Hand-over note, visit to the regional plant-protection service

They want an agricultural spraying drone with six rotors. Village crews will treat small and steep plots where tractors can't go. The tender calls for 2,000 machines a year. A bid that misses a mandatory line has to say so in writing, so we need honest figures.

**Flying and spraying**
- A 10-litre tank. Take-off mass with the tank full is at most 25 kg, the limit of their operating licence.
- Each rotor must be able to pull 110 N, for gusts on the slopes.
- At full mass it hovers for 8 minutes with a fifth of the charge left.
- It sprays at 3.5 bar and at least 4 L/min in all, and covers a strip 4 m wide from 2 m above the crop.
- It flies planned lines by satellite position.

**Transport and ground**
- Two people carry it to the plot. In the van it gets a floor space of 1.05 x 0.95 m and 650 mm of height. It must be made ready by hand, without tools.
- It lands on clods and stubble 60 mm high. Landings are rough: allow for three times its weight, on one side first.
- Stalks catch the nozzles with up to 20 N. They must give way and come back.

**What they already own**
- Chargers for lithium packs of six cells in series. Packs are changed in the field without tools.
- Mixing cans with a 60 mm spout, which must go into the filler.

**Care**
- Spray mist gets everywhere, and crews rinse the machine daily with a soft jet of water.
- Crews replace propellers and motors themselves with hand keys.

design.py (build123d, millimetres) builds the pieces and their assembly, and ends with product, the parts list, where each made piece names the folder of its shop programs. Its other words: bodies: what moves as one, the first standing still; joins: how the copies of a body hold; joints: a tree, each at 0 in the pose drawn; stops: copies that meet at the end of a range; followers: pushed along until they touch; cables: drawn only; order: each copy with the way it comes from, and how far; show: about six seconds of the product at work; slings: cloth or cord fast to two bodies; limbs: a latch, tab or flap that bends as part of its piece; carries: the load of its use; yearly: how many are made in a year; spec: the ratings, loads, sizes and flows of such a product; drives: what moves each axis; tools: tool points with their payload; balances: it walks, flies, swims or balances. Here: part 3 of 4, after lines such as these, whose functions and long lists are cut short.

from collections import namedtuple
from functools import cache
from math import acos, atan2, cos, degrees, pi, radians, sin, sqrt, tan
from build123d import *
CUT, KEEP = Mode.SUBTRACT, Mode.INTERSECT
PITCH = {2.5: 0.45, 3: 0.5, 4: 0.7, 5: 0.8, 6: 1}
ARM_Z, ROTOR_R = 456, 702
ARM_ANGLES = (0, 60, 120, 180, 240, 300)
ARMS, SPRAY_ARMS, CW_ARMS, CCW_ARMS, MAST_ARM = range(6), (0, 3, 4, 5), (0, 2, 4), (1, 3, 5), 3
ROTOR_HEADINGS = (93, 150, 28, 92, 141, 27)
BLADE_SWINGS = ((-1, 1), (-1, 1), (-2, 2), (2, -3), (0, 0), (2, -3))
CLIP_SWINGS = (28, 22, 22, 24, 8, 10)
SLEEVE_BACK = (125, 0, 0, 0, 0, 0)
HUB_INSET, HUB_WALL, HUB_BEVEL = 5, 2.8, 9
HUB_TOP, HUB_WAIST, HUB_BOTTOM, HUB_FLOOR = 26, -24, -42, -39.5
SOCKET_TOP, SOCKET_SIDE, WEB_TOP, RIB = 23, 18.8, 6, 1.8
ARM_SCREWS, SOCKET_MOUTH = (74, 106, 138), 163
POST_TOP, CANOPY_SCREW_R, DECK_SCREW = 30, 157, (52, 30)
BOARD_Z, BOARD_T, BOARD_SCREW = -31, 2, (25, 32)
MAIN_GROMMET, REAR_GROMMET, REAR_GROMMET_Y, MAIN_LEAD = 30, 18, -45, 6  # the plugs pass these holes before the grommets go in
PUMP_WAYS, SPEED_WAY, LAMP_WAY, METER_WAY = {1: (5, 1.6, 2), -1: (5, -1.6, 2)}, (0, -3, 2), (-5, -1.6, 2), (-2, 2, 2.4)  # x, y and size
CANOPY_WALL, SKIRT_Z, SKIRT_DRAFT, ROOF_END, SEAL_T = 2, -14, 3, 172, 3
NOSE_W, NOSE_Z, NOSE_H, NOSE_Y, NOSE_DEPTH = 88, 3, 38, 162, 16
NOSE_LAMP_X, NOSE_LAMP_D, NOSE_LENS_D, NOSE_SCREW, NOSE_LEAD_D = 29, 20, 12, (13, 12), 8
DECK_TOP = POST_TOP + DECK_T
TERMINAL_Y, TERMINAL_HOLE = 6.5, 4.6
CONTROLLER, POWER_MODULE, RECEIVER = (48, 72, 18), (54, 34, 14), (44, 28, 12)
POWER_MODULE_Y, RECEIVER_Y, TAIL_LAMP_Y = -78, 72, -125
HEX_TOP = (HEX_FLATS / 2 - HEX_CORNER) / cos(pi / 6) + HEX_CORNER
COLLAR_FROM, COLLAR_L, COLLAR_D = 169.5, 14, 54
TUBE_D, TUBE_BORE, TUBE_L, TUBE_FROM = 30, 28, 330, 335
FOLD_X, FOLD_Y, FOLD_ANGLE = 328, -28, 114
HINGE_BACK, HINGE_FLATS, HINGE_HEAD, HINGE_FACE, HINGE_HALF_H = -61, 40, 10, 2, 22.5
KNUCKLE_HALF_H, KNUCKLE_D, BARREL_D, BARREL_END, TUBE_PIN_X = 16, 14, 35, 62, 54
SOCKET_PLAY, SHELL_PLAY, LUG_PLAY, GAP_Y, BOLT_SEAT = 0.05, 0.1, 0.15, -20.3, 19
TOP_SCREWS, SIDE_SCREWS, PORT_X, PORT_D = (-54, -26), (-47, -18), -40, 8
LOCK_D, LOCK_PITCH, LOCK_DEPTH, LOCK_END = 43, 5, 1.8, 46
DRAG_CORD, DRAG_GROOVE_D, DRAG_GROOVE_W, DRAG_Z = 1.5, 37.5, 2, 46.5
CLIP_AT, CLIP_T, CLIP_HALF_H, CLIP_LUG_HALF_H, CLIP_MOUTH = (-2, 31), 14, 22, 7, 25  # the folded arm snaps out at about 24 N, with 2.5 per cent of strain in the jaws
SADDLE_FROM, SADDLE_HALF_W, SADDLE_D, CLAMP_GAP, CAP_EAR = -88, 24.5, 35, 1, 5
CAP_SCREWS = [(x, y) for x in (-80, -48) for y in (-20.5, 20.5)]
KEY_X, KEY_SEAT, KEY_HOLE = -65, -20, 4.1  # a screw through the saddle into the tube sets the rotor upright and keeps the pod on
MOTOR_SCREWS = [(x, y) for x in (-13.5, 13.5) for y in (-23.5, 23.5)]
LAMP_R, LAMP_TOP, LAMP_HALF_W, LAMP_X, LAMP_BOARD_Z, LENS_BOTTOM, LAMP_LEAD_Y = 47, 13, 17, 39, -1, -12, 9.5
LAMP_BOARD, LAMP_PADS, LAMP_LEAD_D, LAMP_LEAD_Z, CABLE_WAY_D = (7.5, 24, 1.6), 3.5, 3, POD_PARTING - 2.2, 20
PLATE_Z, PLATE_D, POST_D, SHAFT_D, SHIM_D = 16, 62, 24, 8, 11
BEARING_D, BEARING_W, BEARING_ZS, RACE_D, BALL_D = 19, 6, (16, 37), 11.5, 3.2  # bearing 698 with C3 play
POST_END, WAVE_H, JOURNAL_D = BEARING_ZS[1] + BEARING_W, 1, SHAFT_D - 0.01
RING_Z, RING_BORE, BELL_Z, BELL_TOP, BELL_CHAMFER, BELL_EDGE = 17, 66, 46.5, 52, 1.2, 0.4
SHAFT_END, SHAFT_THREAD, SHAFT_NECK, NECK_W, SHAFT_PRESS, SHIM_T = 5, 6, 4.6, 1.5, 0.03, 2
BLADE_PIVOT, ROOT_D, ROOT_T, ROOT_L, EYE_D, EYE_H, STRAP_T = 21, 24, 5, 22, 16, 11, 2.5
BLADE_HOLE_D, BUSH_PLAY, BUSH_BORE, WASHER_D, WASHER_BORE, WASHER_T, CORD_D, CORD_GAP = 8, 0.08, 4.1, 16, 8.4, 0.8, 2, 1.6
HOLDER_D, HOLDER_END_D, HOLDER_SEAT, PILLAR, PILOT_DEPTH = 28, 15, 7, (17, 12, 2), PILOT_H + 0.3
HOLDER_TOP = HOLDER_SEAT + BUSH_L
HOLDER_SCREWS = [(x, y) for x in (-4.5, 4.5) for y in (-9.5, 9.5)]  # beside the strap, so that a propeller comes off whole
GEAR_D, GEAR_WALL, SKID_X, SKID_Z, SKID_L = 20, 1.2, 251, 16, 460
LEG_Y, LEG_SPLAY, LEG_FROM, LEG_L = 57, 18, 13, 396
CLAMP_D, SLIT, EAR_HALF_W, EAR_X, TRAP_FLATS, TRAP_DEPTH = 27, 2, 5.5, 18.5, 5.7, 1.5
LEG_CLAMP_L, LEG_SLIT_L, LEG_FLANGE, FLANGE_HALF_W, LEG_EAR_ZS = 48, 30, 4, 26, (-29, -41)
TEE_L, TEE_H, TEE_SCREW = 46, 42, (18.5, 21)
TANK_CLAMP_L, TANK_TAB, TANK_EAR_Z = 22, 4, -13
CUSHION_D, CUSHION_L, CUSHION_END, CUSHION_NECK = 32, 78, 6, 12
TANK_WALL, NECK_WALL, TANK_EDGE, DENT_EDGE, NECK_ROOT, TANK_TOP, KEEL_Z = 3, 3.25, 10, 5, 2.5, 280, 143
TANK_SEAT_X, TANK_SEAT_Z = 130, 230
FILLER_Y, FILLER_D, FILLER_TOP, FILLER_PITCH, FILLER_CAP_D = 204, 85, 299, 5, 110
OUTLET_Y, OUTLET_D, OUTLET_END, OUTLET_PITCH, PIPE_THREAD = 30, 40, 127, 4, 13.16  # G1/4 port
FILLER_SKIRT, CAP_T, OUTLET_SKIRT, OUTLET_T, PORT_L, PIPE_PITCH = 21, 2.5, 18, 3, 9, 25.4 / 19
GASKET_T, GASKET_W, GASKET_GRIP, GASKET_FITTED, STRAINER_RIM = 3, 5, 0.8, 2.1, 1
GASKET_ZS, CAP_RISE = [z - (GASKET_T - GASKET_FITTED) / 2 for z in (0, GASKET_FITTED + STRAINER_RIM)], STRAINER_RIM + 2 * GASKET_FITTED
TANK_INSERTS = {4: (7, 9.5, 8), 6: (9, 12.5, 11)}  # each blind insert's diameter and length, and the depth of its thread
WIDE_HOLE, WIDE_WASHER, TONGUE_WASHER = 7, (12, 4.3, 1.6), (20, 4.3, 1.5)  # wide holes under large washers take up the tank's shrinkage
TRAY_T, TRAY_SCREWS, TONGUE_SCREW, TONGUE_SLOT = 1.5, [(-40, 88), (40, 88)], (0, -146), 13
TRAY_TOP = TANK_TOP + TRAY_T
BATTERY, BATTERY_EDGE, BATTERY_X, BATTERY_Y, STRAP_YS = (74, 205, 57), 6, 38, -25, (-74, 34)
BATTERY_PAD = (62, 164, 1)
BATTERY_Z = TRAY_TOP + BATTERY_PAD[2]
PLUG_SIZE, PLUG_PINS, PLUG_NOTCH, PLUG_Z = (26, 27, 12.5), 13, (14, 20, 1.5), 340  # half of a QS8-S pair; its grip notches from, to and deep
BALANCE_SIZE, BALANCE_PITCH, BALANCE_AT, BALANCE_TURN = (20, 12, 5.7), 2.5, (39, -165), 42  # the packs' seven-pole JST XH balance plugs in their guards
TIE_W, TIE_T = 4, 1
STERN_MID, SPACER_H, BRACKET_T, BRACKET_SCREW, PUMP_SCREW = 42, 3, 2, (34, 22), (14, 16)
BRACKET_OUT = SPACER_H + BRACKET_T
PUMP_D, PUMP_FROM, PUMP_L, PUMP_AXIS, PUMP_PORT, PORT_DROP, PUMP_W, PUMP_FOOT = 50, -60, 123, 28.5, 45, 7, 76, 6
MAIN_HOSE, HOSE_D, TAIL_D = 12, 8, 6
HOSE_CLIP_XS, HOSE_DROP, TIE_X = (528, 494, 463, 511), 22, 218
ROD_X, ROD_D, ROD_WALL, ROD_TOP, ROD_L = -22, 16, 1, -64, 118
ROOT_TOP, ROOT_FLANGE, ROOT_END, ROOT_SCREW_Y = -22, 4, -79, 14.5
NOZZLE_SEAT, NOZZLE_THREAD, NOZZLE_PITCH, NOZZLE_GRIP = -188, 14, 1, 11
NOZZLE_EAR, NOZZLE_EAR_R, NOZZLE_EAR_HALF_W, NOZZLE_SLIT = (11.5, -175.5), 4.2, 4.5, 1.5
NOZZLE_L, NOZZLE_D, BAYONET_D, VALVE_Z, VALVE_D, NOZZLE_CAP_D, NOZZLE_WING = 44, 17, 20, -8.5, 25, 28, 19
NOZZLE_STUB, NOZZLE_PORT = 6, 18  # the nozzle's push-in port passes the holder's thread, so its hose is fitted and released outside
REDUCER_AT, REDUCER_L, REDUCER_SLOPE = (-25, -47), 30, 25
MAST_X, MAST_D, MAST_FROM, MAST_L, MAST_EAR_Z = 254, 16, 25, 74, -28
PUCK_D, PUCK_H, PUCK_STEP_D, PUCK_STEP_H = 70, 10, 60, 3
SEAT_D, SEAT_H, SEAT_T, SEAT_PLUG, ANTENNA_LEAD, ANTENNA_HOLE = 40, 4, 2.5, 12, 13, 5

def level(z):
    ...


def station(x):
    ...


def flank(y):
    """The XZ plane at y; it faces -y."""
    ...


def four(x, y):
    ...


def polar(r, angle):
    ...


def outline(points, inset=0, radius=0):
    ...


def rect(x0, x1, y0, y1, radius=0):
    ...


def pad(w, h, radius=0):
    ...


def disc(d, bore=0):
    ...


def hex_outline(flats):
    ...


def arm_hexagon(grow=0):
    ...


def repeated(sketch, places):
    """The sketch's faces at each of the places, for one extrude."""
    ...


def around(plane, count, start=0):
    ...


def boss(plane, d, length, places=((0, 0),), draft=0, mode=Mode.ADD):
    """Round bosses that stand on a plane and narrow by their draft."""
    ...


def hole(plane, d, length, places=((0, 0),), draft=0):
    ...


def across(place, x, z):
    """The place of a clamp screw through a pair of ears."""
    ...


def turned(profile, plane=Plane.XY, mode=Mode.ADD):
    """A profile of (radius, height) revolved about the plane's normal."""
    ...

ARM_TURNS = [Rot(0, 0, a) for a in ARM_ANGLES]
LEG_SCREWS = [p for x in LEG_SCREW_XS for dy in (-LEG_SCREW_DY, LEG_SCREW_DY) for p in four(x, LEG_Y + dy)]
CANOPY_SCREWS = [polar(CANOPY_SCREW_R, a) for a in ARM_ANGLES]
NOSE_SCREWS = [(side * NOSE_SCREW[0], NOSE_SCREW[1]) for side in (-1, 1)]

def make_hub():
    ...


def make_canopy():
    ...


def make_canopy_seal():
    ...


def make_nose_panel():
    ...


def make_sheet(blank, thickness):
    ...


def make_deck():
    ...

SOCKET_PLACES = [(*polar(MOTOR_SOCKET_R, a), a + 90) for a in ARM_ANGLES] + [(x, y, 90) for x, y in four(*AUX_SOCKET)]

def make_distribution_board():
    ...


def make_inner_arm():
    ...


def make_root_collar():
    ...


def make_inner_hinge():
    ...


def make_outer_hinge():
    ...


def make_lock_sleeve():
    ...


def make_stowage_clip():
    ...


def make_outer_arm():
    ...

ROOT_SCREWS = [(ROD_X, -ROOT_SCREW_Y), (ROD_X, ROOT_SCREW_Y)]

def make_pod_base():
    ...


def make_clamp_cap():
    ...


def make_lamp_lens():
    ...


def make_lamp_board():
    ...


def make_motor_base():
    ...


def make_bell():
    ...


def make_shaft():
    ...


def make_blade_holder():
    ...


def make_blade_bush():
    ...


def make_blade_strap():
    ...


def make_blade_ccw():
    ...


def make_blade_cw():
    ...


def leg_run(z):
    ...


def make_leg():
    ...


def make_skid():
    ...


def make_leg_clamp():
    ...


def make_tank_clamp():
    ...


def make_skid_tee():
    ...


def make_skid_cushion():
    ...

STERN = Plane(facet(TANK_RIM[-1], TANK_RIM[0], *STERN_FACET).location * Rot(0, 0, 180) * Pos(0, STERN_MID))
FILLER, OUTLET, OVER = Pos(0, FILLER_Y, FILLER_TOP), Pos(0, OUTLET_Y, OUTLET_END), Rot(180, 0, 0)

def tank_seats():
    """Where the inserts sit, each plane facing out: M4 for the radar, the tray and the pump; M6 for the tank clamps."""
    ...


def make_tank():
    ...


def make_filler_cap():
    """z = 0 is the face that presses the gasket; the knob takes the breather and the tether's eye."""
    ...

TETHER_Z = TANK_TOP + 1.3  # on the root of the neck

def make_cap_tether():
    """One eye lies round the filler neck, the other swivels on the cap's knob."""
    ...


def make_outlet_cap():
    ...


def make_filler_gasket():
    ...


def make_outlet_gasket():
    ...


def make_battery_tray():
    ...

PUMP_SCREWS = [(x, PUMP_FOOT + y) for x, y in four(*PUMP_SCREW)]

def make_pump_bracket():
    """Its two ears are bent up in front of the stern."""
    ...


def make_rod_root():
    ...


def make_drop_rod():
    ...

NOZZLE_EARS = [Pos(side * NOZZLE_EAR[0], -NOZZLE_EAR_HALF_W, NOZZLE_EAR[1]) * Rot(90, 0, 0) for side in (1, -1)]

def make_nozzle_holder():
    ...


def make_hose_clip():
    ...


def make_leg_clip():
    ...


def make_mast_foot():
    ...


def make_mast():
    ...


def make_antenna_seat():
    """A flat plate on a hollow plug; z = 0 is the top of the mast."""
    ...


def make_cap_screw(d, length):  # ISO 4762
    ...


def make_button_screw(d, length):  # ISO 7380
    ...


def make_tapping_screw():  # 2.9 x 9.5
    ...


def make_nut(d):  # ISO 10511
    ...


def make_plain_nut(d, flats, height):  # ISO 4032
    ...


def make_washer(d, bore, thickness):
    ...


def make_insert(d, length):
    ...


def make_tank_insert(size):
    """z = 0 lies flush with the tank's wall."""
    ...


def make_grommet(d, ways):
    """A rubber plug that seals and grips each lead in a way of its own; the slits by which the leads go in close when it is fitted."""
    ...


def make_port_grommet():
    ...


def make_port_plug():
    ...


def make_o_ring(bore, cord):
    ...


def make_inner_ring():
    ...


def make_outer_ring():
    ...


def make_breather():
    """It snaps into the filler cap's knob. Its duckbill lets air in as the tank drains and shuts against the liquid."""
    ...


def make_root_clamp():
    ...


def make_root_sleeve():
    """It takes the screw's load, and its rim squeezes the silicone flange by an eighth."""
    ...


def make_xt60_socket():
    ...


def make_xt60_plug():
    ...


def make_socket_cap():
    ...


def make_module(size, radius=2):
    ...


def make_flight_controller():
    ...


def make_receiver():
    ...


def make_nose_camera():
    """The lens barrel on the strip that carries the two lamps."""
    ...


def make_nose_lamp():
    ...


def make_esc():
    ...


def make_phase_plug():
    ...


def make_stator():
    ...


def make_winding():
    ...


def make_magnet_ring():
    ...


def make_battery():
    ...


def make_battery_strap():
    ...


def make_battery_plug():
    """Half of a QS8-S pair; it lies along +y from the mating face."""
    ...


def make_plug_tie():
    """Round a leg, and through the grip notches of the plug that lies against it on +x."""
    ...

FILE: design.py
def make_balance_plug():
    """Its leads come in from +y."""
    w, length, h = BALANCE_SIZE
    with BuildPart() as plug:
        extrude(pad(w, length, 1), h)
        extrude(level(h) * pad(w, 3), -1, mode=CUT)
        extrude(repeated(pad(1, 1), [flank(-length / 2).location * Pos(n * BALANCE_PITCH, h / 2) for n in range(-3, 4)]), -4, mode=CUT)
    return plug.part


def make_strainer(neck, depth):
    r, rim = (neck + GASKET_GRIP) / 2 - GASKET_W, neck / 2 - 0.7
    with BuildPart() as strainer:
        turned([(r - 1, STRAINER_RIM), (rim, STRAINER_RIM), (rim, 0), (r, 0), (r, -5), (r - 3, -depth), (0, -depth), (0, 1 - depth), (r - 4, 1 - depth), (r - 1, -5)])
        extrude(repeated(rect(r / 3, r + 1, -r / 20, r / 20), around(level(-depth), 12)), depth - 6, mode=CUT)
    return strainer.part


FITTING_D, HOSE_SEAT, ELBOW_REACH, ELBOW_DROP, METER_L = 19, 12, 26, 20, 62
PORTS = STERN.from_local_coords((0, PUMP_PORT, BRACKET_OUT + PUMP_AXIS + PORT_DROP))


def port(plane, hose, reach):
    """One leg of a push-in fitting, with its release ring."""
    turned([(0, 0), (hose / 2 + 3, 0), (hose / 2 + 3, reach - 4), (hose / 2 + 1.2, reach - 3.5), (hose / 2 + 1.2, reach - 1.5), (hose / 2 + 2.8, reach - 1.5), (hose / 2 + 2.8, reach), (0, reach)], plane)


def port_bore(plane, hose, reach):
    hole(plane.offset(reach), hose, -HOSE_SEAT)
    hole(plane, hose - 2.5, reach)


def facing(*way):
    return Plane((0, 0, 0), z_dir=way)


def make_fitting(ports):
    with BuildPart() as fitting:
        size = max(hose for _, hose, _ in ports)
        if len(ports) > 2 or ports[0][0].z_dir.dot(ports[1][0].z_dir) > -0.9:
            Box(size + 6.6, size + 6.6, size + 6.6)
            chamfer(fitting.edges(), 3)
        for each in ports:
            port(*each)
        for each in ports:
            port_bore(*each)
        Box(size - 2, size - 2, size - 2, mode=CUT)
    return fitting.part


def make_outlet_elbow():
    with BuildPart() as elbow:
        add(make_fitting([(facing(0, 0, 1), MAIN_HOSE, ELBOW_DROP), (facing(-1, 0, 0), MAIN_HOSE, ELBOW_REACH)]))
        extrude(level(ELBOW_DROP) * hex_outline(FITTING_D), -5)
        boss(level(ELBOW_DROP), PIPE_THREAD, 8)
        hole(Plane.XY, 9, ELBOW_DROP + 8)
    return elbow.part


def make_flow_meter():
    """Its stem plugs into the outlet elbow; the hose leaves toward -y."""
    with BuildPart() as meter:
        add(make_fitting([(facing(1, 0, 0), MAIN_HOSE, 20), (facing(0, -1, 0), MAIN_HOSE, ELBOW_REACH)]))
        boss(level(-12), 36, 24, [(33, 0)])
        boss(station(40), MAIN_HOSE, METER_L + HOSE_SEAT - 40)
        hole(Plane.YZ, 9, METER_L + HOSE_SEAT)
    return meter.part


TEE_OUTLETS, TEE_REACH = [facing(cos(radians(a)), 0, sin(radians(a))) for a in (50, 130)], 30


def make_pump_tee():
    return make_fitting([(facing(-1, 0, 0), MAIN_HOSE, TEE_REACH), *((outlet, HOSE_D, TEE_REACH) for outlet in TEE_OUTLETS)])


def make_branch_tee():
    return make_fitting([(facing(0, 0, -1), HOSE_D, 24), (facing(0, 0, 1), HOSE_D, 24), (facing(0, -1, 0), HOSE_D, 24)])


def make_reducer():
    return make_fitting([(facing(0, 0, 1), HOSE_D, REDUCER_L / 2 + 2), (facing(0, 0, -1), TAIL_D, REDUCER_L / 2 + 2)])


def make_hose(d, corners, radius):
    with BuildPart() as hose:
        with BuildLine() as run:
            FilletPolyline(*corners, radius=radius)
        sweep(Plane(corners[0], z_dir=Vector(corners[1]) - Vector(corners[0])) * disc(d, d - 2.5), run.line)
    return hose.part


PUMP_EARS, PUMP_EAR_Z, PUMP_EAR_TAP = [polar(PUMP_D / 2 - 1, a) for a in (-90, 0, 180)], 1.5, 18
HEAD_EARS, HEAD_EAR_Z = four(13, PUMP_D / 2 - 2), PUMP_L - 7


def make_pump():
    """Along z from the motor's end cap; -y is toward the bracket."""
    r, ports, foot = PUMP_D / 2, [(PORT_DROP, PUMP_PORT - PUMP_FROM)], PUMP_FOOT - PUMP_FROM
    with BuildPart() as pump:
        turned([(0, 0), (r - 3, 0), (r - 1, 2), (r - 1, 8), (r - 2, 8), (r - 2, 9), (r - 1, 9), (r - 1, 58), (r, 58), (r, 80), (0, 80)])
        boss(level(PUMP_EAR_Z), 8, 60, PUMP_EARS)
        extrude(level(80) * pad(PUMP_D - 2, PUMP_D - 2, 9), PUMP_L - 90)
        boss(level(PUMP_L - 10), 34, 10, draft=10)
        boss(level(80), 8, HEAD_EAR_Z - 80, HEAD_EARS)
        hole(level(HEAD_EAR_Z), 3, -PUMP_EAR_TAP, HEAD_EARS)
        extrude(flank(-PUMP_AXIS) * rect(-20, 20, foot - 22, foot + 22, 3), -14)
        hole(Plane.XY, 6.4, PUMP_EAR_Z, PUMP_EARS)
        hole(level(PUMP_EAR_Z), 3, PUMP_EAR_TAP, PUMP_EARS)
        hole(flank(-PUMP_AXIS), 4, -8, [(x, foot + z) for x, z in four(*PUMP_SCREW)])
        boss(station(-PUMP_W / 2), MAIN_HOSE + 6, PUMP_W, ports)
        for side in (1, -1):
            hole(station(side * PUMP_W / 2), MAIN_HOSE, -side * HOSE_SEAT, ports)
        hole(station(-PUMP_W / 2), 9, PUMP_W, ports)
        turned([(0, 4), (4.03, 4), (4.03, 11), (16, 11), (16, 53), (4.03, 53), (4.03, 62), (16, 62), (16, 76), (0, 76)], mode=CUT)
        hole(flank(r), 2.5, r, [(0, 69)])  # weep hole of the crank room
    return pump.part


def make_pump_rotor():
    with BuildPart() as rotor:
        turned([(0, 4.05), (4, 4.05), (4, 11.1), (15, 11.1), (15, 52.9), (4, 52.9), (4, 75.95), (0, 75.95)])
        boss(level(65), 22, 7, [(1.5, 0)])
    return rotor.part


def make_nozzle_body():
    """z = 0 is the face that bears on the holder; the anti-drip valve points to the hub."""
    r, bayonet, nut = NOZZLE_D / 2, BAYONET_D / 2, VALVE_D / 2
    with BuildPart() as body:
        turned([(0, NOZZLE_STUB), (NOZZLE_THREAD / 2, NOZZLE_STUB), (NOZZLE_THREAD / 2, 0), (r, 0), (r, -14), (11, -15), (11, -18), (r, -19), (r, -27), (bayonet, -29), (bayonet, -NOZZLE_L), (0, -NOZZLE_L)])
        turned([(0, 0), (7, 0), (7, 9), (10, 12.5), (nut - 1, 12.5), (nut, 13.5), (nut, 21.5), (nut - 1.5, 23), (8, 23), (7, 27), (0, 27)], Plane((0, 0, VALVE_Z), z_dir=(-1, 0, 0)))
        extrude(repeated(rect(nut - 1, nut + 0.7, -1, 1), [Pos(0, 0, VALVE_Z) * p for p in around(station(-14), 12, 15)]), -7)
        port(level(NOZZLE_STUB), TAIL_D, NOZZLE_PORT)
        port_bore(level(NOZZLE_STUB), TAIL_D, NOZZLE_PORT)
        hole(level(NOZZLE_STUB), 3.5, -NOZZLE_L - NOZZLE_STUB)
    return body.part


def make_nozzle_cap():
    """z = 0 is the end of the nozzle's body."""
    r, bore = NOZZLE_CAP_D / 2, BAYONET_D / 2
    with BuildPart() as cap:
        turned([(bore, 9), (r - 1, 9), (r, 8), (r, -1), (r - 2.5, -6), (r - 5, -8), (5, -8), (5, -2), (bore, -2)])
        wing = Plane.XZ * outline([(r - 3, -4), (NOZZLE_WING, -4), (NOZZLE_WING, 2), (r + 1, 8.5), (r - 3, 8.5)], radius=1)
        extrude(repeated(wing, around(Plane.XY, 2)), 2, both=True)
    return cap.part


def make_nozzle_tip():
    """Its fan lies along x; it is set across the line of flight before the cap clamps it."""
    with BuildPart() as tip:
        turned([(1.75, 0), (7.5, 0), (7.5, -2), (5, -2), (5, -10), (3.5, -12), (0.6, -12), (0.6, -9), (1.75, -8)])
        extrude(Plane.YZ * outline([(0, -9.6), (1.2, -12.1), (-1.2, -12.1)]), 6, both=True, mode=CUT)
    return tip.part


def make_cable_tie():
    with BuildPart() as tie:
        extrude(Plane.YZ * arm_hexagon(TIE_T), TIE_W / 2, both=True)
        extrude(Pos(0, 0, -HEX_TOP - 5.5) * (Plane.YZ * disc(HOSE_D + 3.4, HOSE_D + 1.4)), TIE_W / 2, both=True)
        extrude(Plane.YZ * arm_hexagon(), TIE_W / 2, both=True, mode=CUT)
    return tie.part


def make_antenna():
    with BuildPart() as antenna:
        boss(level(PUCK_STEP_H), PUCK_D, PUCK_H - PUCK_STEP_H)
        fillet(antenna.edges().filter_by(GeomType.CIRCLE), 1.2)
        boss(Plane.XY, PUCK_STEP_D, PUCK_STEP_H)
    return antenna.part


# ---------------------------------------------------------------- places

HUB = Pos(0, 0, ARM_Z)
ARM = [HUB * turn for turn in ARM_TURNS]
HINGE = [arm * Pos(FOLD_X, 0, 0) for arm in ARM]
SLEEVE = [hinge * station(HINGE_HEAD + back).location for hinge, back in zip(HINGE, SLEEVE_BACK)]
CLIP = [hinge * Pos(CLIP_AT) * Rot(0, 0, swing) for hinge, swing in zip(HINGE, CLIP_SWINGS)]
POD = [arm * Pos(ROTOR_R, 0, 0) for arm in ARM]
ROTOR = [pod * Rot(0, 0, heading - a) for pod, heading, a in zip(POD, ROTOR_HEADINGS, ARM_ANGLES)]
HOLDER = [rotor * Pos(0, 0, BELL_TOP) for rotor in ROTOR]
PIVOT = [holder * Rot(0, 0, a) * Pos(BLADE_PIVOT, 0, 0) for holder in HOLDER for a in (0, 180)]
BLADE = [[PIVOT[2 * k + n] * Pos(0, 0, HOLDER_SEAT + CORD_GAP + EYE_H / 2) * Rot(0, 0, BLADE_SWINGS[k][n]) for n in (0, 1)] for k in ARMS]
ROD = [POD[k] * Pos(ROD_X, 0, 0) for k in SPRAY_ARMS]
NOZZLE_HOLDER = [rod * Rot(0, 0, 90 - ARM_ANGLES[k]) for rod, k in zip(ROD, SPRAY_ARMS)]
FAN = [rod * Pos(0, 0, NOZZLE_SEAT - NOZZLE_L) * Rot(0, 0, -ARM_ANGLES[k]) for rod, k in zip(ROD, SPRAY_ARMS)]
REDUCER = Pos(REDUCER_AT[0], 0, REDUCER_AT[1]) * Rot(0, REDUCER_SLOPE - 90, 0) * Pos(0, 0, REDUCER_L / 2)
BOARD = HUB * Pos(0, 0, BOARD_Z + BOARD_T)
SOCKET = [BOARD * Pos(x, y) * Rot(0, 0, a) for x, y, a in SOCKET_PLACES]
DECK = HUB * Pos(0, 0, DECK_TOP)
NOSE = HUB * Plane((0, NOSE_Y, NOSE_Z), (-1, 0, 0), (0, 1, 0)).location
MAST = ARM[MAST_ARM] * Pos(MAST_X, 0, 0)
# Legs: right rear, right front, left front, left rear; each from its skid upward
LEG = [Rot(0, 0, a) * Pos(SKID_X, y, SKID_Z) * Rot(0, -LEG_SPLAY, 0) for a in (0, 180) for y in (-LEG_Y, LEG_Y)]
LEG_CLAMP = [leg * Pos(0, 0, leg_run(ARM_Z + HUB_BOTTOM)) for leg in LEG]
TANK_CLAMP = [leg * Pos(0, 0, leg_run(TANK_SEAT_Z)) for leg in LEG]
BRANCH_Z = 296
LEG_CLIP = [LEG[n] * Pos(0, 0, leg_run(BRANCH_Z)) * Rot(0, 0, a) for n, a in ((0, 0), (3, 180))]
BRANCH = [clip * Pos(0, -HOSE_DROP, 14) for clip in LEG_CLIP]
SKID = [Pos(x, 0, SKID_Z) * Rot(-90, 0, 0) for x in (SKID_X, -SKID_X)]
# A plug pair hangs on the inner side of each rear leg
PLUG_STATION = [LEG[n] * Pos(0, 0, leg_run(PLUG_Z)) * Rot(0, 0, 180) for n in (0, 3)]
PLUG = [at * station(GEAR_D / 2).location for at in PLUG_STATION]
BALANCE = [Pos(side * BALANCE_AT[0], BALANCE_AT[1], TANK_TOP) * Rot(0, 0, side * BALANCE_TURN) for side in (1, -1)]
RADAR_SEAT, TRAY_SEAT, PUMP_SEAT, CLAMP_SEAT = ([seat.location for seat in seats] for seats in tank_seats())
ELBOW = OUTLET * Pos(0, 0, -CAP_RISE - PORT_L - ELBOW_DROP)

# The flow meter is turned on its stem, so that the suction hose rises straight to the pump
METER = ELBOW * Pos(-ELBOW_REACH - METER_L, 0, 0) * Rot(-degrees(atan2(PORTS.Z - ELBOW.position.Z, OUTLET_Y - PORTS.Y)), 0, 0)
PUMP = STERN.location * Pos(0, PUMP_FROM, BRACKET_OUT + PUMP_AXIS) * Plane((0, 0, 0), (-1, 0, 0), (0, 1, 0)).location
TEE_X, TEE_LEAN = 94, 35
PUMP_TEE = Pos(PORTS) * Pos(TEE_X, 0, 0) * Rot(-TEE_LEAN, 0, 0)


def spot(place, x=0, y=0, z=0):
    return (place * Pos(x, y, z)).position


def make_suction_hose():
    start = spot(METER, y=HOSE_SEAT - ELBOW_REACH)
    return make_hose(MAIN_HOSE, [start, Vector(start.X, PORTS.Y, PORTS.Z), PORTS + Vector(HOSE_SEAT - PUMP_W / 2, 0, 0)], 50)


def make_delivery_hose():
    return make_sheet(station(PUMP_W / 2 - HOSE_SEAT) * disc(MAIN_HOSE, MAIN_HOSE - 2.5), TEE_X - TEE_REACH - PUMP_W / 2 + 2 * HOSE_SEAT)


def make_tail_hose():
    knee = REDUCER_AT[1] + REDUCER_AT[0] * tan(radians(REDUCER_SLOPE))
    return make_hose(TAIL_D, [spot(REDUCER, z=HOSE_SEAT - REDUCER_L / 2 - 2), (0, 0, knee), (0, 0, NOZZLE_SEAT + NOZZLE_STUB + NOZZLE_PORT - HOSE_SEAT)], 3 * TAIL_D)


# Clamp screws: eight in the leg clamps, four in the tank clamps, eight in the tees, one in the mast foot
CLAMP_SCREW = ([across(clamp, EAR_X, z) for clamp in LEG_CLAMP for z in LEG_EAR_ZS] + [across(clamp * Rot(0, 0, 90), EAR_X, TANK_EAR_Z) for clamp in TANK_CLAMP]
               + [across(leg * Rot(0, 0, 90), side * TEE_SCREW[0], TEE_SCREW[1]) for leg in LEG for side in (1, -1)] + [across(MAST, 0, MAST_EAR_Z)])
NOZZLE_SCREW = [holder * ear for holder in NOZZLE_HOLDER for ear in NOZZLE_EARS]
SIDE_SCREW = [hinge * Pos(x, 0, 0) * Rot(a, 0, 0) * Pos(0, 0, HINGE_FLATS / 2) for hinge in HINGE for a in (90, -90) for x in SIDE_SCREWS]
PLUGGED_ARMS = [k for k in ARMS if k != MAST_ARM]

if __name__ == "__main__":
    def copies(piece, places):
        return [place * piece for place in places]

    def spread(places, points, z):
        return [place * Pos(x, y, z) for place in places for x, y in points]

    def turned_over(places):
        return [place * OVER for place in places]

    CENTRE = [(0, 0)]
    assembly = Compound(children=[
        HUB * make_hub(),  # Hub-1
        *copies(make_insert(3, 6), spread([HUB], four(*DECK_SCREW) + CANOPY_SCREWS, POST_TOP)),  # Post insert
        *copies(make_insert(4, 8), turned_over(spread([HUB], LEG_SCREWS, HUB_BOTTOM))),  # Leg insert
        HUB * Pos(0, 0, HUB_BOTTOM) * make_grommet(MAIN_GROMMET, [(0, y, MAIN_LEAD) for y in (TERMINAL_Y, -TERMINAL_Y)]),  # Main grommet-1
        HUB * Pos(0, REAR_GROMMET_Y, HUB_BOTTOM) * make_grommet(REAR_GROMMET, [*PUMP_WAYS.values(), SPEED_WAY, LAMP_WAY, METER_WAY]),  # Rear grommet-1
        HUB * Pos(0, 0, BOARD_Z) * make_distribution_board(),  # Distribution board-1
        *copies(make_tapping_screw(), spread([BOARD], four(*BOARD_SCREW), 0)),  # Board screw
        *copies(make_xt60_socket(), SOCKET),  # Power socket
        *copies(make_xt60_plug(), SOCKET[:7] + SOCKET[8:]),  # Power plug
        SOCKET[7] * make_socket_cap(),  # Socket cap-1
        HUB * Pos(0, 0, POST_TOP) * make_deck(),  # Deck-1
        *copies(make_button_screw(3, 8), spread([DECK], four(*DECK_SCREW), 0)),  # Deck screw
        DECK * make_flight_controller(),  # Flight controller-1
        DECK * Pos(0, POWER_MODULE_Y) * make_module(POWER_MODULE),  # Power module-1
        DECK * Pos(0, RECEIVER_Y) * make_receiver(),  # Receiver-1
        HUB * Pos(0, TAIL_LAMP_Y, HUB_BOTTOM) * OVER * make_module((24, 20, 5)),  # Tail lamp-1
        HUB * Pos(0, 0, HUB_TOP) * make_canopy_seal(),  # Canopy seal-1
        HUB * make_canopy(),  # Canopy-1
        *copies(make_cap_screw(3, 8), spread([HUB], CANOPY_SCREWS, POST_TOP + CANOPY_WALL)),  # Canopy screw
        NOSE * make_nose_panel(),  # Nose panel-1
        NOSE * make_nose_camera(),  # Nose camera-1
        *copies(make_nose_lamp(), spread([NOSE], [(-NOSE_LAMP_X, 0), (NOSE_LAMP_X, 0)], 0)),  # Nose lamp
        *copies(make_button_screw(3, 25), spread([NOSE], NOSE_SCREWS, NOSE_DEPTH)),  # Nose screw
        *copies(make_nut(3), turned_over(spread([NOSE], NOSE_SCREWS, -HUB_WALL - 0.3))),  # Nose nut

        *copies(make_inner_arm(), ARM),  # Inner arm
        *copies(make_cap_screw(4, 10), spread(ARM, [(x, 0) for x in ARM_SCREWS], SOCKET_TOP)),  # Arm screw
        *copies(make_root_collar(), spread(ARM, [(COLLAR_FROM, 0)], 0)),  # Root collar
        *copies(make_inner_hinge(), HINGE),  # Inner hinge
        *copies(make_button_screw(3, 6), SIDE_SCREW),  # Hinge side screw
        *copies(make_button_screw(3, 8), spread(HINGE, [(x, 0) for x in TOP_SCREWS], HINGE_HALF_H)),  # Hinge top screw
        HINGE[MAST_ARM] * Pos(PORT_X, 0, HINGE_HALF_H) * make_port_grommet(),  # Port grommet-1
        *copies(make_port_plug(), spread([HINGE[k] for k in PLUGGED_ARMS], [(PORT_X, 0)], HINGE_HALF_H)),  # Port plug
        *copies(make_outer_hinge(), HINGE),  # Outer hinge
        *copies(make_cap_screw(5, 45), spread(HINGE, [(0, FOLD_Y)], BOLT_SEAT)),  # Pivot bolt
        *copies(make_nut(5), turned_over(spread(HINGE, [(0, FOLD_Y)], -BOLT_SEAT))),  # Pivot nut
        *copies(make_lock_sleeve(), SLEEVE),  # Lock sleeve
        *copies(make_o_ring(BARREL_D, DRAG_CORD), spread(SLEEVE, CENTRE, DRAG_Z + DRAG_GROOVE_W / 2)),  # Sleeve O-ring
        *copies(make_stowage_clip(), CLIP),  # Stowage clip
        *copies(make_cap_screw(4, 45), spread(CLIP, CENTRE, BOLT_SEAT)),  # Clip bolt
        *copies(make_nut(4), turned_over(spread(CLIP, CENTRE, -BOLT_SEAT))),  # Clip nut
        *copies(make_outer_arm(), spread(ARM, [(TUBE_FROM, 0)], 0)),  # Outer arm
        *copies(make_sheet(disc(3, 2), BARREL_D), [hinge * Pos(TUBE_PIN_X, BARREL_D / 2) * Rot(90, 0, 0) for hinge in HINGE]),  # Tube pin

        *copies(make_pod_base(), POD),  # Pod base
        *copies(make_clamp_cap(), POD),  # Clamp cap
        *copies(make_cap_screw(3, 12), spread(POD, CAP_SCREWS, CAP_EAR)),  # Cap screw
        *copies(make_button_screw(4, 8), turned_over(spread(POD, [(KEY_X, 0)], KEY_SEAT))),  # Locating screw
        *copies(make_esc(), POD),  # Motor controller
        *copies(make_phase_plug(), POD),  # Phase plug
        *copies(make_lamp_board(), [pod * Pos(LAMP_X, 0, LAMP_BOARD_Z + LAMP_BOARD[2]) * Rot(0, 180, 0) for pod in POD]),  # Lamp board
        *copies(make_lamp_lens(), POD),  # Lamp lens
        *copies(make_cap_screw(2.5, 18), turned_over(spread(POD, [(LAMP_X, 0)], LENS_BOTTOM))),  # Lens screw
        *copies(make_motor_base(), POD),  # Motor base
        *copies(make_cap_screw(3, 8), turned_over(spread(POD, MOTOR_SCREWS, PLATE_Z - 3))),  # Motor screw
        *copies(make_stator(), POD),  # Stator
        *copies(make_winding(), POD),  # Winding
        *copies(make_outer_ring(), [pod * Pos(0, 0, z) for pod in POD for z in BEARING_ZS]),  # Bearing outer ring
        *copies(make_inner_ring(), [rotor * Pos(0, 0, z) for rotor in ROTOR for z in BEARING_ZS]),  # Bearing inner ring
        *copies(make_sheet(disc(SHIM_D, SHAFT_D + 0.2), WAVE_H), spread(ROTOR, CENTRE, POST_END)),  # Wave washer
        *copies(make_shaft(), ROTOR),  # Shaft
        *copies(make_sheet(disc(SHIM_D, SHAFT_THREAD + 0.1), SHIM_T), spread(ROTOR, CENTRE, PLATE_Z - SHIM_T)),  # Shaft shim
        *copies(make_nut(SHAFT_THREAD), turned_over(spread(ROTOR, CENTRE, PLATE_Z - SHIM_T))),  # Shaft nut
        *copies(make_bell(), ROTOR),  # Bell
        *copies(make_magnet_ring(), ROTOR),  # Magnet ring
        *copies(make_blade_holder(), HOLDER),  # Blade holder
        *copies(make_cap_screw(3, 12), spread(HOLDER, HOLDER_SCREWS, HOLDER_SEAT)),  # Holder screw
        *copies(make_blade_cw(), [place for k in CW_ARMS for place in BLADE[k]]),  # Blade CW
        *copies(make_blade_ccw(), [place for k in CCW_ARMS for place in BLADE[k]]),  # Blade CCW
        *copies(make_blade_bush(), spread(PIVOT, CENTRE, HOLDER_SEAT)),  # Blade bush
        *copies(make_o_ring(BLADE_HOLE_D, CORD_D), spread(PIVOT, CENTRE, HOLDER_SEAT + CORD_GAP / 2)),  # Blade O-ring
        *copies(make_sheet(disc(WASHER_D, WASHER_BORE), WASHER_T), spread(PIVOT, CENTRE, HOLDER_TOP - WASHER_T)),  # Blade washer
        *copies(make_blade_strap(), spread(HOLDER, CENTRE, HOLDER_TOP)),  # Blade strap
        *copies(make_button_screw(4, 22), spread(PIVOT, CENTRE, HOLDER_TOP + STRAP_T)),  # Blade bolt

        *copies(make_leg_clamp(), LEG_CLAMP),  # Leg clamp
        *copies(make_cap_screw(4, 12), turned_over(spread([HUB], LEG_SCREWS, HUB_BOTTOM - LEG_FLANGE))),  # Leg screw
        *copies(make_leg(), spread(LEG, CENTRE, LEG_FROM)),  # Leg
        *copies(make_tank_clamp(), TANK_CLAMP),  # Tank clamp
        *copies(make_skid_tee(), LEG),  # Skid tee
        *copies(make_skid(), spread(SKID, CENTRE, -SKID_L / 2)),  # Skid
        *copies(make_skid_cushion(), [skid * end * Pos(0, 0, -SKID_L / 2 - CUSHION_END) for skid in SKID for end in (Rot(), OVER)]),  # Skid cushion
        *copies(make_cap_screw(3, 16), CLAMP_SCREW),  # Clamp screw
        *copies(make_nut(3), turned_over(spread(CLAMP_SCREW, CENTRE, TRAP_DEPTH - 2 * EAR_HALF_W))),  # Clamp nut

        Pos() * make_tank(),  # Tank-1
        *copies(make_tank_insert(4), RADAR_SEAT + TRAY_SEAT + PUMP_SEAT),  # Tank insert M4
        *copies(make_tank_insert(6), CLAMP_SEAT),  # Tank insert M6
        *copies(make_cap_screw(6, 14), spread(CLAMP_SEAT, CENTRE, TANK_TAB)),  # Tank screw
        FILLER * Pos(0, 0, GASKET_FITTED) * make_strainer(FILLER_D, 45),  # Inlet strainer-1
        *copies(make_filler_gasket(), [FILLER * Pos(0, 0, z) for z in GASKET_ZS]),  # Filler gasket
        FILLER * Pos(0, 0, CAP_RISE) * make_filler_cap(),  # Filler cap-1
        FILLER * Pos(0, 0, CAP_RISE) * make_breather(),  # Breather-1
        Pos(0, FILLER_Y, TETHER_Z) * Rot(0, 0, 90) * make_cap_tether(),  # Cap tether-1
        OUTLET * OVER * Pos(0, 0, GASKET_FITTED) * make_strainer(OUTLET_D, 32),  # Outlet strainer-1
        *copies(make_outlet_gasket(), [OUTLET * OVER * Pos(0, 0, z) for z in GASKET_ZS]),  # Outlet gasket
        OUTLET * OVER * Pos(0, 0, CAP_RISE) * make_outlet_cap(),  # Outlet cap-1
        Pos(0, 0, TANK_TOP) * make_battery_tray(),  # Battery tray-1
        *copies(make_washer(*WIDE_WASHER), spread(TRAY_SEAT[:2], CENTRE, TRAY_T)),  # Tray washer
        TRAY_SEAT[2] * Pos(0, 0, TRAY_T) * make_washer(*TONGUE_WASHER),  # Tongue washer-1
        *copies(make_button_screw(4, 10), spread(TRAY_SEAT[:2], CENTRE, TRAY_T + WIDE_WASHER[2]) + spread(TRAY_SEAT[2:], CENTRE, TRAY_T + TONGUE_WASHER[2])),  # Tray screw
        *copies(make_sheet(pad(*BATTERY_PAD[:2], 4), BATTERY_PAD[2]), [Pos(x, BATTERY_Y, TRAY_TOP) for x in (BATTERY_X, -BATTERY_X)]),  # Battery pad
        *copies(make_battery(), [Pos(x, BATTERY_Y, BATTERY_Z) for x in (BATTERY_X, -BATTERY_X)]),  # Battery
        *copies(make_battery_strap(), [Pos(0, y) for y in STRAP_YS]),  # Battery strap
        *copies(make_battery_plug(), [plug * Rot(0, 0, 180) for plug in PLUG]),  # Battery plug
        *copies(make_battery_plug(), PLUG),  # Supply plug
        *copies(make_plug_tie(), spread(PLUG_STATION, CENTRE, sum(PLUG_NOTCH[:2]) / 2)),  # Plug tie
        *copies(make_balance_plug(), BALANCE),  # Balance plug

        ELBOW * make_outlet_elbow(),  # Outlet elbow-1
        METER * make_flow_meter(),  # Flow meter-1
        Pos() * make_suction_hose(),  # Suction hose-1
        *copies(make_sheet(disc(14, 4.2), SPACER_H), PUMP_SEAT),  # Pump spacer
        STERN.location * Pos(0, 0, BRACKET_OUT - BRACKET_T) * make_pump_bracket(),  # Pump bracket-1
        *copies(make_washer(*WIDE_WASHER), spread(PUMP_SEAT, CENTRE, BRACKET_OUT)),  # Bracket washer
        *copies(make_cap_screw(4, 12), spread(PUMP_SEAT, CENTRE, BRACKET_OUT + WIDE_WASHER[2])),  # Bracket screw
        *copies(make_button_screw(4, 8), turned_over(spread([STERN.location], PUMP_SCREWS, BRACKET_OUT - BRACKET_T))),  # Pump screw
        PUMP * make_pump(),  # Pump-1
        *copies(make_button_screw(3, 16), turned_over(spread([PUMP], PUMP_EARS, PUMP_EAR_Z))),  # End cap screw
        PUMP * make_pump_rotor(),  # Pump rotor-1
        *copies(make_button_screw(3, 16), spread([PUMP], HEAD_EARS, HEAD_EAR_Z)),  # Pump head screw
        Pos(PORTS) * make_delivery_hose(),  # Delivery hose-1
        PUMP_TEE * make_pump_tee(),  # Pump tee-1
        *copies(make_leg_clip(), LEG_CLIP),  # Leg clip
        *copies(make_branch_tee(), BRANCH),  # Branch tee
        *copies(make_cable_tie(), [ARM[k] * Pos(TIE_X, 0, 0) for k in SPRAY_ARMS]),  # Cable tie
        *copies(make_hose_clip(), [ARM[k] * station(x).location for k, x in zip(SPRAY_ARMS, HOSE_CLIP_XS)]),  # Hose clip
        *copies(make_reducer(), [rod * REDUCER for rod in ROD]),  # Hose reducer
        *copies(make_tail_hose(), ROD),  # Tail hose
        *copies(make_rod_root(), ROD),  # Rod root
        *copies(make_root_clamp(), ROD),  # Root clamp
        *copies(make_root_sleeve(), spread([POD[k] for k in SPRAY_ARMS], ROOT_SCREWS, ROOT_TOP - ROOT_FLANGE)),  # Root sleeve
        *copies(make_button_screw(3, 10), turned_over(spread([POD[k] for k in SPRAY_ARMS], ROOT_SCREWS, ROOT_TOP - ROOT_FLANGE))),  # Root screw
        *copies(make_drop_rod(), spread(ROD, CENTRE, ROD_TOP - ROD_L)),  # Drop rod
        *copies(make_nozzle_holder(), NOZZLE_HOLDER),  # Nozzle holder
        *copies(make_cap_screw(2.5, 10), NOZZLE_SCREW),  # Nozzle screw
        *copies(make_plain_nut(2.5, 5, 2), [screw * Pos(0, 0, TRAP_DEPTH - 2 * NOZZLE_EAR_HALF_W) * Rot(180, 0, 30) for screw in NOZZLE_SCREW]),  # Nozzle nut
        *copies(make_nozzle_body(), spread(ROD, CENTRE, NOZZLE_SEAT)),  # Nozzle body
        *copies(make_nozzle_tip(), FAN),  # Nozzle tip
        *copies(make_nozzle_cap(), FAN),  # Nozzle cap

        MAST * make_mast_foot(),  # Mast foot-1
        MAST * Pos(0, 0, MAST_FROM) * make_mast(),  # Mast-1
        MAST * Pos(0, 0, MAST_FROM + MAST_L) * make_antenna_seat(),  # Antenna seat-1
        MAST * Pos(0, 0, MAST_FROM + MAST_L + SEAT_H) * make_antenna(),  # Antenna-1
    ])


# ---------------------------------------------------------------- pieces

BLACK, DARK, NATURAL, ANODISED, STEEL = "#1c1c1d plastic", "#2b2b2c plastic", "#e4e4e2 plastic", "#19191a anodised", "stainless steel"
NYLON, TUBING, CASTING = "PA6-GF30", "aluminium 7075-T6", "aluminium A380"


def thread(male, d, pitch, start, end):
    return {"male": male, "d": d, "pitch": pitch, "from": list(start), "to": list(end)}


def unit(name, material, finish, grams, **more):
    return {"bought": name, "material": material, "finish": finish, "grams": grams, **more}


def standard(name, finish=STEEL):
    return {"bought": name, "finish": finish}


MADE = {
    "Hub": (NYLON, BLACK), "Canopy": ("ASA", "#201f1d plastic"), "Canopy seal": ("foam", "black rubber"), "Nose panel": ("ASA", BLACK),
    "Deck": ("phenolic laminate", DARK),
    "Distribution board": ("FR4", "black plastic"), "Lamp board": ("FR4", "white plastic"),
    "Inner arm": ("aluminium 6061-T6", ANODISED),
    "Root collar": ("TPU", "black rubber"), "Stowage clip": ("PA6", DARK),
    "Inner hinge": (NYLON, DARK), "Outer hinge": (NYLON, DARK), "Lock sleeve": (NYLON, DARK),
    "Pod base": (CASTING, "black paint"), "Clamp cap": (CASTING, "black paint"), "Motor base": (CASTING, "aluminium"), "Lamp lens": ("PC", "clear"),
    "Bell": ("aluminium 6061-T6", ANODISED), "Shaft": ("stainless steel 303", STEEL),
    "Blade holder": ("aluminium 6061-T6", ANODISED), "Blade strap": ("aluminium 5052-H32", ANODISED), "Blade bush": ("stainless steel 303", STEEL),
    "Blade CW": (NYLON, "#3c3b38 plastic"), "Blade CCW": (NYLON, "#3c3b38 plastic"),
    "Leg": (TUBING, ANODISED), "Skid": (TUBING, ANODISED), "Leg clamp": (NYLON, BLACK), "Tank clamp": (NYLON, BLACK), "Skid tee": (NYLON, BLACK),
    "Skid cushion": ("foam", "black rubber"),
    "Tank": ("HDPE", NATURAL), "Filler cap": ("PP", BLACK), "Outlet cap": ("PP", "white plastic"),
    "Filler gasket": ("foam", "white plastic"), "Outlet gasket": ("foam", "white plastic"),  # closed-cell polyethylene, which bears the sprays' oils and solvents
    "Cap tether": ("rubber EPDM", "black rubber"),
    "Battery tray": ("aluminium 5052-H32", ANODISED), "Pump bracket": ("aluminium 5052-H32", ANODISED),
    "Rod root": ("silicone", "black rubber"), "Drop rod": ("aluminium 6061-T6", ANODISED),
    "Nozzle holder": (NYLON, BLACK), "Hose clip": ("TPU", "black rubber"), "Leg clip": ("TPU", "black rubber"),
    "Mast foot": (NYLON, BLACK), "Mast": ("aluminium 6061-T6", ANODISED), "Antenna seat": (NYLON, BLACK),
}
MOTOR = "frameless outrunner motor 6218, 24 slots, 28 poles, 160 rpm/V, 44.4 V 2400 W"
PUMP_UNIT = "diaphragm pump with brushless motor and controller, 44.4 V 60 W, 5 L/min, 3.5 bar, IP67"
NOZZLE = "spray nozzle with 6 mm push-in port, anti-drip valve, bayonet cap and 110 degree fan tip"
CAMERA = "FPV camera with twin switched LED lamps, 12 to 52 V 6 W"
MAIN_PLUG = "QS8-S anti-spark connector pair, 150 A continuous, 300 A peak"
HEAVY_WASHER = "heavy washer 4.3 x 12 x 1.6, DIN 7349"
BOUGHT = {
    "Post insert": standard("INSERT M3x6", "brass"), "Leg insert": standard("INSERT M4x8", "brass"),
    "Main grommet": unit("split sealing grommet 30, two ways", "rubber EPDM", "black rubber", 6),
    "Rear grommet": unit("split sealing grommet 18, five ways", "rubber EPDM", "black rubber", 2.5),
    "Port grommet": unit("sleeve grommet 8", "rubber EPDM", "black rubber", 0.5), "Port plug": unit("blind grommet 8", "rubber EPDM", "black rubber", 0.5),
    "Board screw": standard("TAPPING 2.9x9.5"), "Deck screw": standard("ISO7380 M3x8"), "Canopy screw": standard("ISO4762 M3x8"),
    "Power socket": unit("XT60 board socket 60 A", "PA6", "#e8b416 plastic", 4), "Power plug": unit("XT60 cable plug 60 A", "PA6", "#e8b416 plastic", 4),
    "Socket cap": unit("XT60 dust cap", "silicone", "black rubber", 0.6),
    "Flight controller": unit("flight controller with vibration-damped IMU and barometer, 5 V 3 W", "aluminium", DARK, 87),
    "Power module": unit("power module with fuse and pump output, 11 to 60 V in, 5 V 3 A out", "aluminium", DARK, 45),
    "Receiver": unit("2.4 GHz radio receiver with telemetry, video transmitter and two aerials, 5 V 5 W", "aluminium", DARK, 35),
    "Tail lamp": unit("status LED module 5 V 0.5 W", "PC", DARK, 8),
    "Nose camera": unit(CAMERA, "ABS", BLACK, 20), "Nose lamp": unit(CAMERA, "PC", "white plastic", 6),
    "Nose screw": standard("ISO7380 M3x25"), "Nose nut": standard("ISO10511 M3"),
    "Arm screw": standard("ISO4762 M4x10"), "Hinge side screw": standard("ISO7380 M3x6"), "Hinge top screw": standard("ISO7380 M3x8"),
    "Pivot bolt": standard("ISO4762 M5x45"), "Pivot nut": standard("ISO7040 M5"),
    "Clip bolt": standard("ISO4762 M4x45"), "Clip nut": standard("ISO10511 M4"), "Tube pin": unit("coiled spring pin 3 x 35, ISO 8750", STEEL, STEEL, 1),
    "Outer arm": unit("carbon fibre tube 30 x 28 x 330, drilled at both ends", "carbon fibre", "#262627 plastic", 47),
    "Cap screw": standard("ISO4762 M3x12"), "Lens screw": standard("ISO4762 M2.5x18"), "Motor screw": standard("ISO4762 M3x8"), "Locating screw": standard("ISO7380 M4x8"),
    "Sleeve O-ring": standard("ORING 35x1.5", "black rubber"), "Phase plug": unit("three-pole motor plug 60 A, 3.5 mm contacts", "PA6", "#e8b416 plastic", 3),
    "Motor controller": unit("potted FOC speed controller, 12 cells, 80 A, with 5 V lamp output", "aluminium", DARK, 55),
    "Stator": unit(MOTOR, "electrical steel", "steel", 168), "Winding": unit(MOTOR, "copper", "copper", 69), "Magnet ring": unit(MOTOR, "steel", "black paint", 94),
    "Bearing outer ring": standard("BEARING 698"), "Bearing inner ring": standard("BEARING 698"),
    "Shaft shim": unit("shim ring 6 x 11 x 2", STEEL, STEEL, 1), "Shaft nut": standard("ISO7040 M6"),
    "Wave washer": unit("crest-to-crest wave spring 8.2 x 11 x 0.2, four turns of 3.5 waves, 1.8 high free, 30 N at 1.0", "stainless spring steel 301", STEEL, 0.3),
    "Holder screw": standard("ISO4762 M3x12"), "Blade bolt": standard("ISO7380 M4x22"),
    "Blade washer": unit("nylon shim washer 8.4 x 16 x 0.8", "PA6", BLACK, 0.1), "Blade O-ring": standard("ORING 8x2", "black rubber"),
    "Leg screw": standard("ISO4762 M4x12"), "Clamp screw": standard("ISO4762 M3x16"), "Clamp nut": standard("ISO10511 M3"),
    **{f"Tank insert M{size}": unit(f"knurled blind heat-set insert M{size}, {d} x {length}", "brass", "brass", grams, threads=[thread(False, size, PITCH[size], (0, 0, 0), (0, 0, -depth))])
       for (size, (d, length, depth)), grams in zip(TANK_INSERTS.items(), (2.4, 4.4))},
    "Breather": unit("snap-in one-way tank breather with duckbill, for a 10 mm hole", "rubber FKM", "black rubber", 3.5),
    "Tank screw": standard("ISO4762 M6x14"), "Tray screw": standard("ISO7380 M4x10"), "Tongue washer": unit("penny washer 4.3 x 20 x 1.5", STEEL, STEEL, 3.5),
    "Tray washer": unit(HEAVY_WASHER, STEEL, STEEL, 1.2), "Bracket washer": unit(HEAVY_WASHER, STEEL, STEEL, 1.2),
    "Inlet strainer": unit("basket strainer 85, 50 mesh", "PP", "white plastic", 14), "Outlet strainer": unit("basket strainer 40, 80 mesh", "PP", "white plastic", 3),
    "Battery": unit("lithium polymer battery pack, 6 cells, 22.2 V 14 Ah 20 C, with protection board, thermistor and 200 A 70 V slow fuse at its positive lead", "lithium polymer", "#1a1a1b plastic", 1730),
    "Battery pad": unit("self-adhesive non-slip battery pad 62 x 164 x 1", "rubber EPDM", "black rubber", 11),
    "Battery strap": unit("hook-and-loop strap 20 mm with buckles", "fabric", "#141414 plastic", 14),
    "Battery plug": unit(MAIN_PLUG, "PA6", "#c8a23c plastic", 18), "Supply plug": unit(MAIN_PLUG, "PA6", "#c8a23c plastic", 18),
    "Plug tie": unit("cable tie 4 mm", "PA6", BLACK, 0.5, flexible=True), "Balance plug": unit("JST XH plug, seven poles, with guard", "PA6", "white plastic", 1.5),
    "Outlet elbow": unit("push-in elbow G1/4 to 12 mm", "acetal (POM)", BLACK, 22, threads=[thread(True, PIPE_THREAD, PIPE_PITCH, (0, 0, ELBOW_DROP), (0, 0, ELBOW_DROP + 8))]),
    "Flow meter": unit("turbine flow meter 5 V, 12 mm stem and push-in elbow", "acetal (POM)", BLACK, 45),
    "Suction hose": unit("polyurethane hose 12 mm, suction", "TPU", DARK, 11, tube=MAIN_HOSE),
    "Delivery hose": unit("polyurethane hose 12 mm, delivery", "TPU", DARK, 4, tube=MAIN_HOSE),
    "Tail hose": unit("polyurethane hose 6 mm", "TPU", "#ddd8c4 plastic", 4, tube=TAIL_D),
    "Pump spacer": unit("nylon spacer 4.2 x 14 x 3", "PA6", BLACK, 0.5), "Bracket screw": standard("ISO4762 M4x12"), "Pump screw": standard("ISO7380 M4x8"),
    "Pump": unit(PUMP_UNIT, "PA6-GF30", DARK, 300, threads=[thread(False, 4, PITCH[4], (x, -PUMP_AXIS, y - PUMP_FROM), (x, 8 - PUMP_AXIS, y - PUMP_FROM)) for x, y in PUMP_SCREWS]
                 + [thread(False, 3, PITCH[3], (*ear, PUMP_EAR_Z), (*ear, PUMP_EAR_Z + PUMP_EAR_TAP)) for ear in PUMP_EARS]
                 + [thread(False, 3, PITCH[3], (*ear, HEAD_EAR_Z), (*ear, HEAD_EAR_Z - PUMP_EAR_TAP)) for ear in HEAD_EARS]),
    "Pump rotor": unit(PUMP_UNIT, "steel", "steel", 88), "End cap screw": standard("ISO7380 M3x16"), "Pump head screw": standard("ISO7380 M3x16"),
    "Pump tee": unit("push-in tee 12-8-8 mm", "acetal (POM)", BLACK, 18), "Branch tee": unit("push-in tee 8 mm", "acetal (POM)", BLACK, 11),
    "Hose reducer": unit("push-in straight union 8-6 mm", "acetal (POM)", BLACK, 6), "Cable tie": unit("double-loop cable tie 4 mm", "PA6", BLACK, 1, flexible=True),
    "Root screw": standard("ISO7380 M3x10"), "Root sleeve": unit("flanged spacer sleeve 3.2 x 4.2 x 4", STEEL, STEEL, 0.3),
    "Root clamp": unit("stepless ear clamp 21 x 7", STEEL, "blackened steel", 2.4), "Nozzle screw": standard("ISO4762 M2.5x10"), "Nozzle nut": standard("ISO4032 M2.5"),
    "Nozzle body": unit(NOZZLE, "PP", DARK, 20, threads=[thread(True, NOZZLE_THREAD, NOZZLE_PITCH, (0, 0, 0), (0, 0, NOZZLE_STUB))]),
    "Nozzle tip": unit(NOZZLE, "acetal (POM)", "#2f5148 plastic", 1), "Nozzle cap": unit(NOZZLE, "PP", "#2f5148 plastic", 5),
    "Antenna": unit("GNSS antenna with compass, 5 V 0.5 W", "ASA", DARK, 45),
}
PIECES = {name: {"folder": name.lower().replace(" ", "_"), "material": material, "finish": finish} for name, (material, finish) in MADE.items()} | BOUGHT


# ---------------------------------------------------------------- bodies, joins and joints

def one(name, k):
    return f"{name}-{k + 1}"

def some(name, k, each):
    """The copies that belong to the k-th arm, leg or rod, where each has so many."""
    return [one(name, k * each + n) for n in range(each)]


def every(name, count):
    return some(name, 0, count)


def point(place, x=0, y=0, z=0):
    return [round(v, 3) for v in spot(place, x, y, z)]


def way(place, x=0, y=0, z=0):
    return [round(v, 6) for v in (spot(place, x, y, z) - spot(place)).normalized()]


def blade_copy(k, n):
    return one("Blade CW" if k in CW_ARMS else "Blade CCW", k // 2 * 2 + n)


def port_rubber(k):
    return "Port grommet-1" if k == MAST_ARM else one("Port plug", PLUGGED_ARMS.index(k))


def blade_joint(k, n):
    return f"blade {k + 1}{'ab'[n]}"


UP, DOWN = [0, 0, 1], [0, 0, -1]
ROD_PIECES = ("Hose clip", "Hose reducer", "Tail hose", "Rod root", "Root clamp", "Drop rod", "Nozzle holder", "Nozzle body", "Nozzle tip", "Nozzle cap")
TANK_CLAMP_SCREWS, TEE_SCREWS, MAST_SCREW = 8, 12, 20
TANK_INSERT_COPIES = every("Tank insert M4", 11) + every("Tank insert M6", 4)

BODIES = {"frame": ["Hub-1"], "pump rotor": ["Pump rotor-1"], "filler cap": ["Filler cap-1", "Filler gasket-2", "Breather-1"]}
for k in ARMS:
    BODIES[f"arm {k + 1}"] = [one(name, k) for name in ("Outer hinge", "Outer arm", "Tube pin", "Pod base", "Clamp cap", "Motor controller", "Lamp board", "Lamp lens", "Locating screw",
                                                       "Phase plug", "Lens screw", "Motor base", "Stator", "Winding")] + some("Cap screw", k, 4) + some("Motor screw", k, 4) + some("Bearing outer ring", k, 2)
    BODIES[f"sleeve {k + 1}"] = [one("Lock sleeve", k), one("Sleeve O-ring", k)]
    BODIES[f"clip {k + 1}"] = [one(name, k) for name in ("Stowage clip", "Clip bolt", "Clip nut")]
    BODIES[f"rotor {k + 1}"] = ([one(name, k) for name in ("Bell", "Magnet ring", "Shaft", "Wave washer", "Shaft shim", "Shaft nut", "Blade holder", "Blade strap")]
                                + some("Holder screw", k, 4)
                                + [each for name in ("Bearing inner ring", "Blade bush", "Blade O-ring", "Blade washer", "Blade bolt") for each in some(name, k, 2)])
    BODIES |= {blade_joint(k, n): [blade_copy(k, n)] for n in (0, 1)}
for n, k in enumerate(SPRAY_ARMS):
    BODIES[f"arm {k + 1}"] += [one(name, n) for name in ROD_PIECES] + [each for name in ("Root sleeve", "Root screw", "Nozzle screw", "Nozzle nut") for each in some(name, n, 2)]


def pairs(a, b, how, count):
    return [[one(a, k), one(b, k), how] for k in range(count)]


def onto(names, host, how):
    return [[name, host, how] for name in names]


# Every screw that goes into metal without a locknut is set with medium threadlocker, which is not listed as a join
JOINS = [
    *onto(every("Post insert", 10) + every("Leg insert", 16), "Hub-1", "press"),  # knurled and melted in
    *onto(["Main grommet-1", "Rear grommet-1"], "Hub-1", "snap"),
    *onto(every("Power socket", 10), "Distribution board-1", "solder"),
    *[[one("Power plug", n), one("Power socket", n + (n > 6)), "press"] for n in range(9)], ["Socket cap-1", "Power socket-8", "press"],
    *onto(["Flight controller-1", "Power module-1", "Receiver-1"], "Deck-1", "glue"), *onto(["Canopy seal-1", "Tail lamp-1"], "Hub-1", "glue"),  # double-sided tape
    ["Canopy-1", "Hub-1", "snap"], ["Nose camera-1", "Nose panel-1", "glue"],
    *pairs("Root collar", "Inner arm", "press", 6), *[[port_rubber(k), one("Inner arm", k), "snap"] for k in ARMS],
    *pairs("Outer arm", "Outer hinge", "glue", 6), *pairs("Tube pin", "Outer hinge", "press", 6),
    *pairs("Clamp cap", "Outer arm", "clamp", 6), *pairs("Outer arm", "Pod base", "clamp", 6),
    *pairs("Motor controller", "Pod base", "glue", 6), *pairs("Stator", "Motor base", "glue", 6), *pairs("Phase plug", "Motor controller", "press", 6),
    *pairs("Lamp lens", "Pod base", "glue", 6),  # bedded in neutral-curing silicone sealant, which also closes the way of the lamp's leads
    *pairs("Magnet ring", "Bell", "glue", 6), *pairs("Shaft", "Bell", "press", 6),
    *[[one("Bearing outer ring", n), one("Motor base", n // 2), "press"] for n in range(12)],  # with retaining compound
    *pairs("Leg clamp", "Leg", "clamp", 4), *pairs("Tank clamp", "Leg", "clamp", 4), *pairs("Skid tee", "Leg", "clamp", 4),
    *[[one(name, n), one("Skid", n // 2), how] for name, how in (("Skid tee", "clamp"), ("Skid cushion", "press")) for n in range(4)],
    *onto(TANK_INSERT_COPIES, "Tank-1", "press"),  # set hot into their blown pockets, since the blow mould holds no inserts
    *onto(every("Battery pad", 2), "Battery tray-1", "glue"),
    ["Filler gasket-1", "Inlet strainer-1", "press"], ["Filler gasket-1", "Tank-1", "rests"], ["Filler gasket-2", "Filler cap-1", "press"], ["Outlet gasket-1", "Outlet strainer-1", "press"],
    *[[strap, battery, "tie"] for strap in every("Battery strap", 2) for battery in every("Battery", 2)], *onto(every("Battery strap", 2), "Battery tray-1", "tie"),
    *pairs("Plug tie", "Supply plug", "tie", 2), ["Plug tie-1", "Leg-1", "tie"], ["Plug tie-2", "Leg-4", "tie"], *onto(every("Balance plug", 2), "Tank-1", "rests"),
    ["Breather-1", "Filler cap-1", "snap"],
    *onto(["Outlet elbow-1", "Suction hose-1"], "Flow meter-1", "press"), *onto(["Suction hose-1", "Delivery hose-1"], "Pump-1", "press"), ["Pump tee-1", "Delivery hose-1", "press"],
    ["Leg clip-1", "Leg-1", "press"], ["Leg clip-2", "Leg-4", "press"], *pairs("Branch tee", "Leg clip", "press", 2),
    *[[one(name, n), one(host, k), how] for name, host, how in (("Cable tie", "Inner arm", "tie"), ("Hose clip", "Outer arm", "press")) for n, k in enumerate(SPRAY_ARMS)],
    *pairs("Drop rod", "Rod root", "snap", 4), *pairs("Root clamp", "Rod root", "crimp", 4), *pairs("Nozzle holder", "Drop rod", "clamp", 4),
    *pairs("Tail hose", "Nozzle body", "press", 4), *pairs("Hose reducer", "Tail hose", "press", 4),
    ["Mast foot-1", one("Inner arm", MAST_ARM), "clamp"], *onto(["Mast foot-1", "Antenna seat-1"], "Mast-1", "glue"), ["Antenna-1", "Antenna seat-1", "glue"],
]

BLADE_STOP, BLADE_STOWED, CLIP_RANGE = 96, 82, (7, 172)


def sleeve_turn(k, back):
    """The sleeve joint's value when the sleeve stands so far from its seat."""
    return (back - SLEEVE_BACK[k]) * 360 / LOCK_PITCH
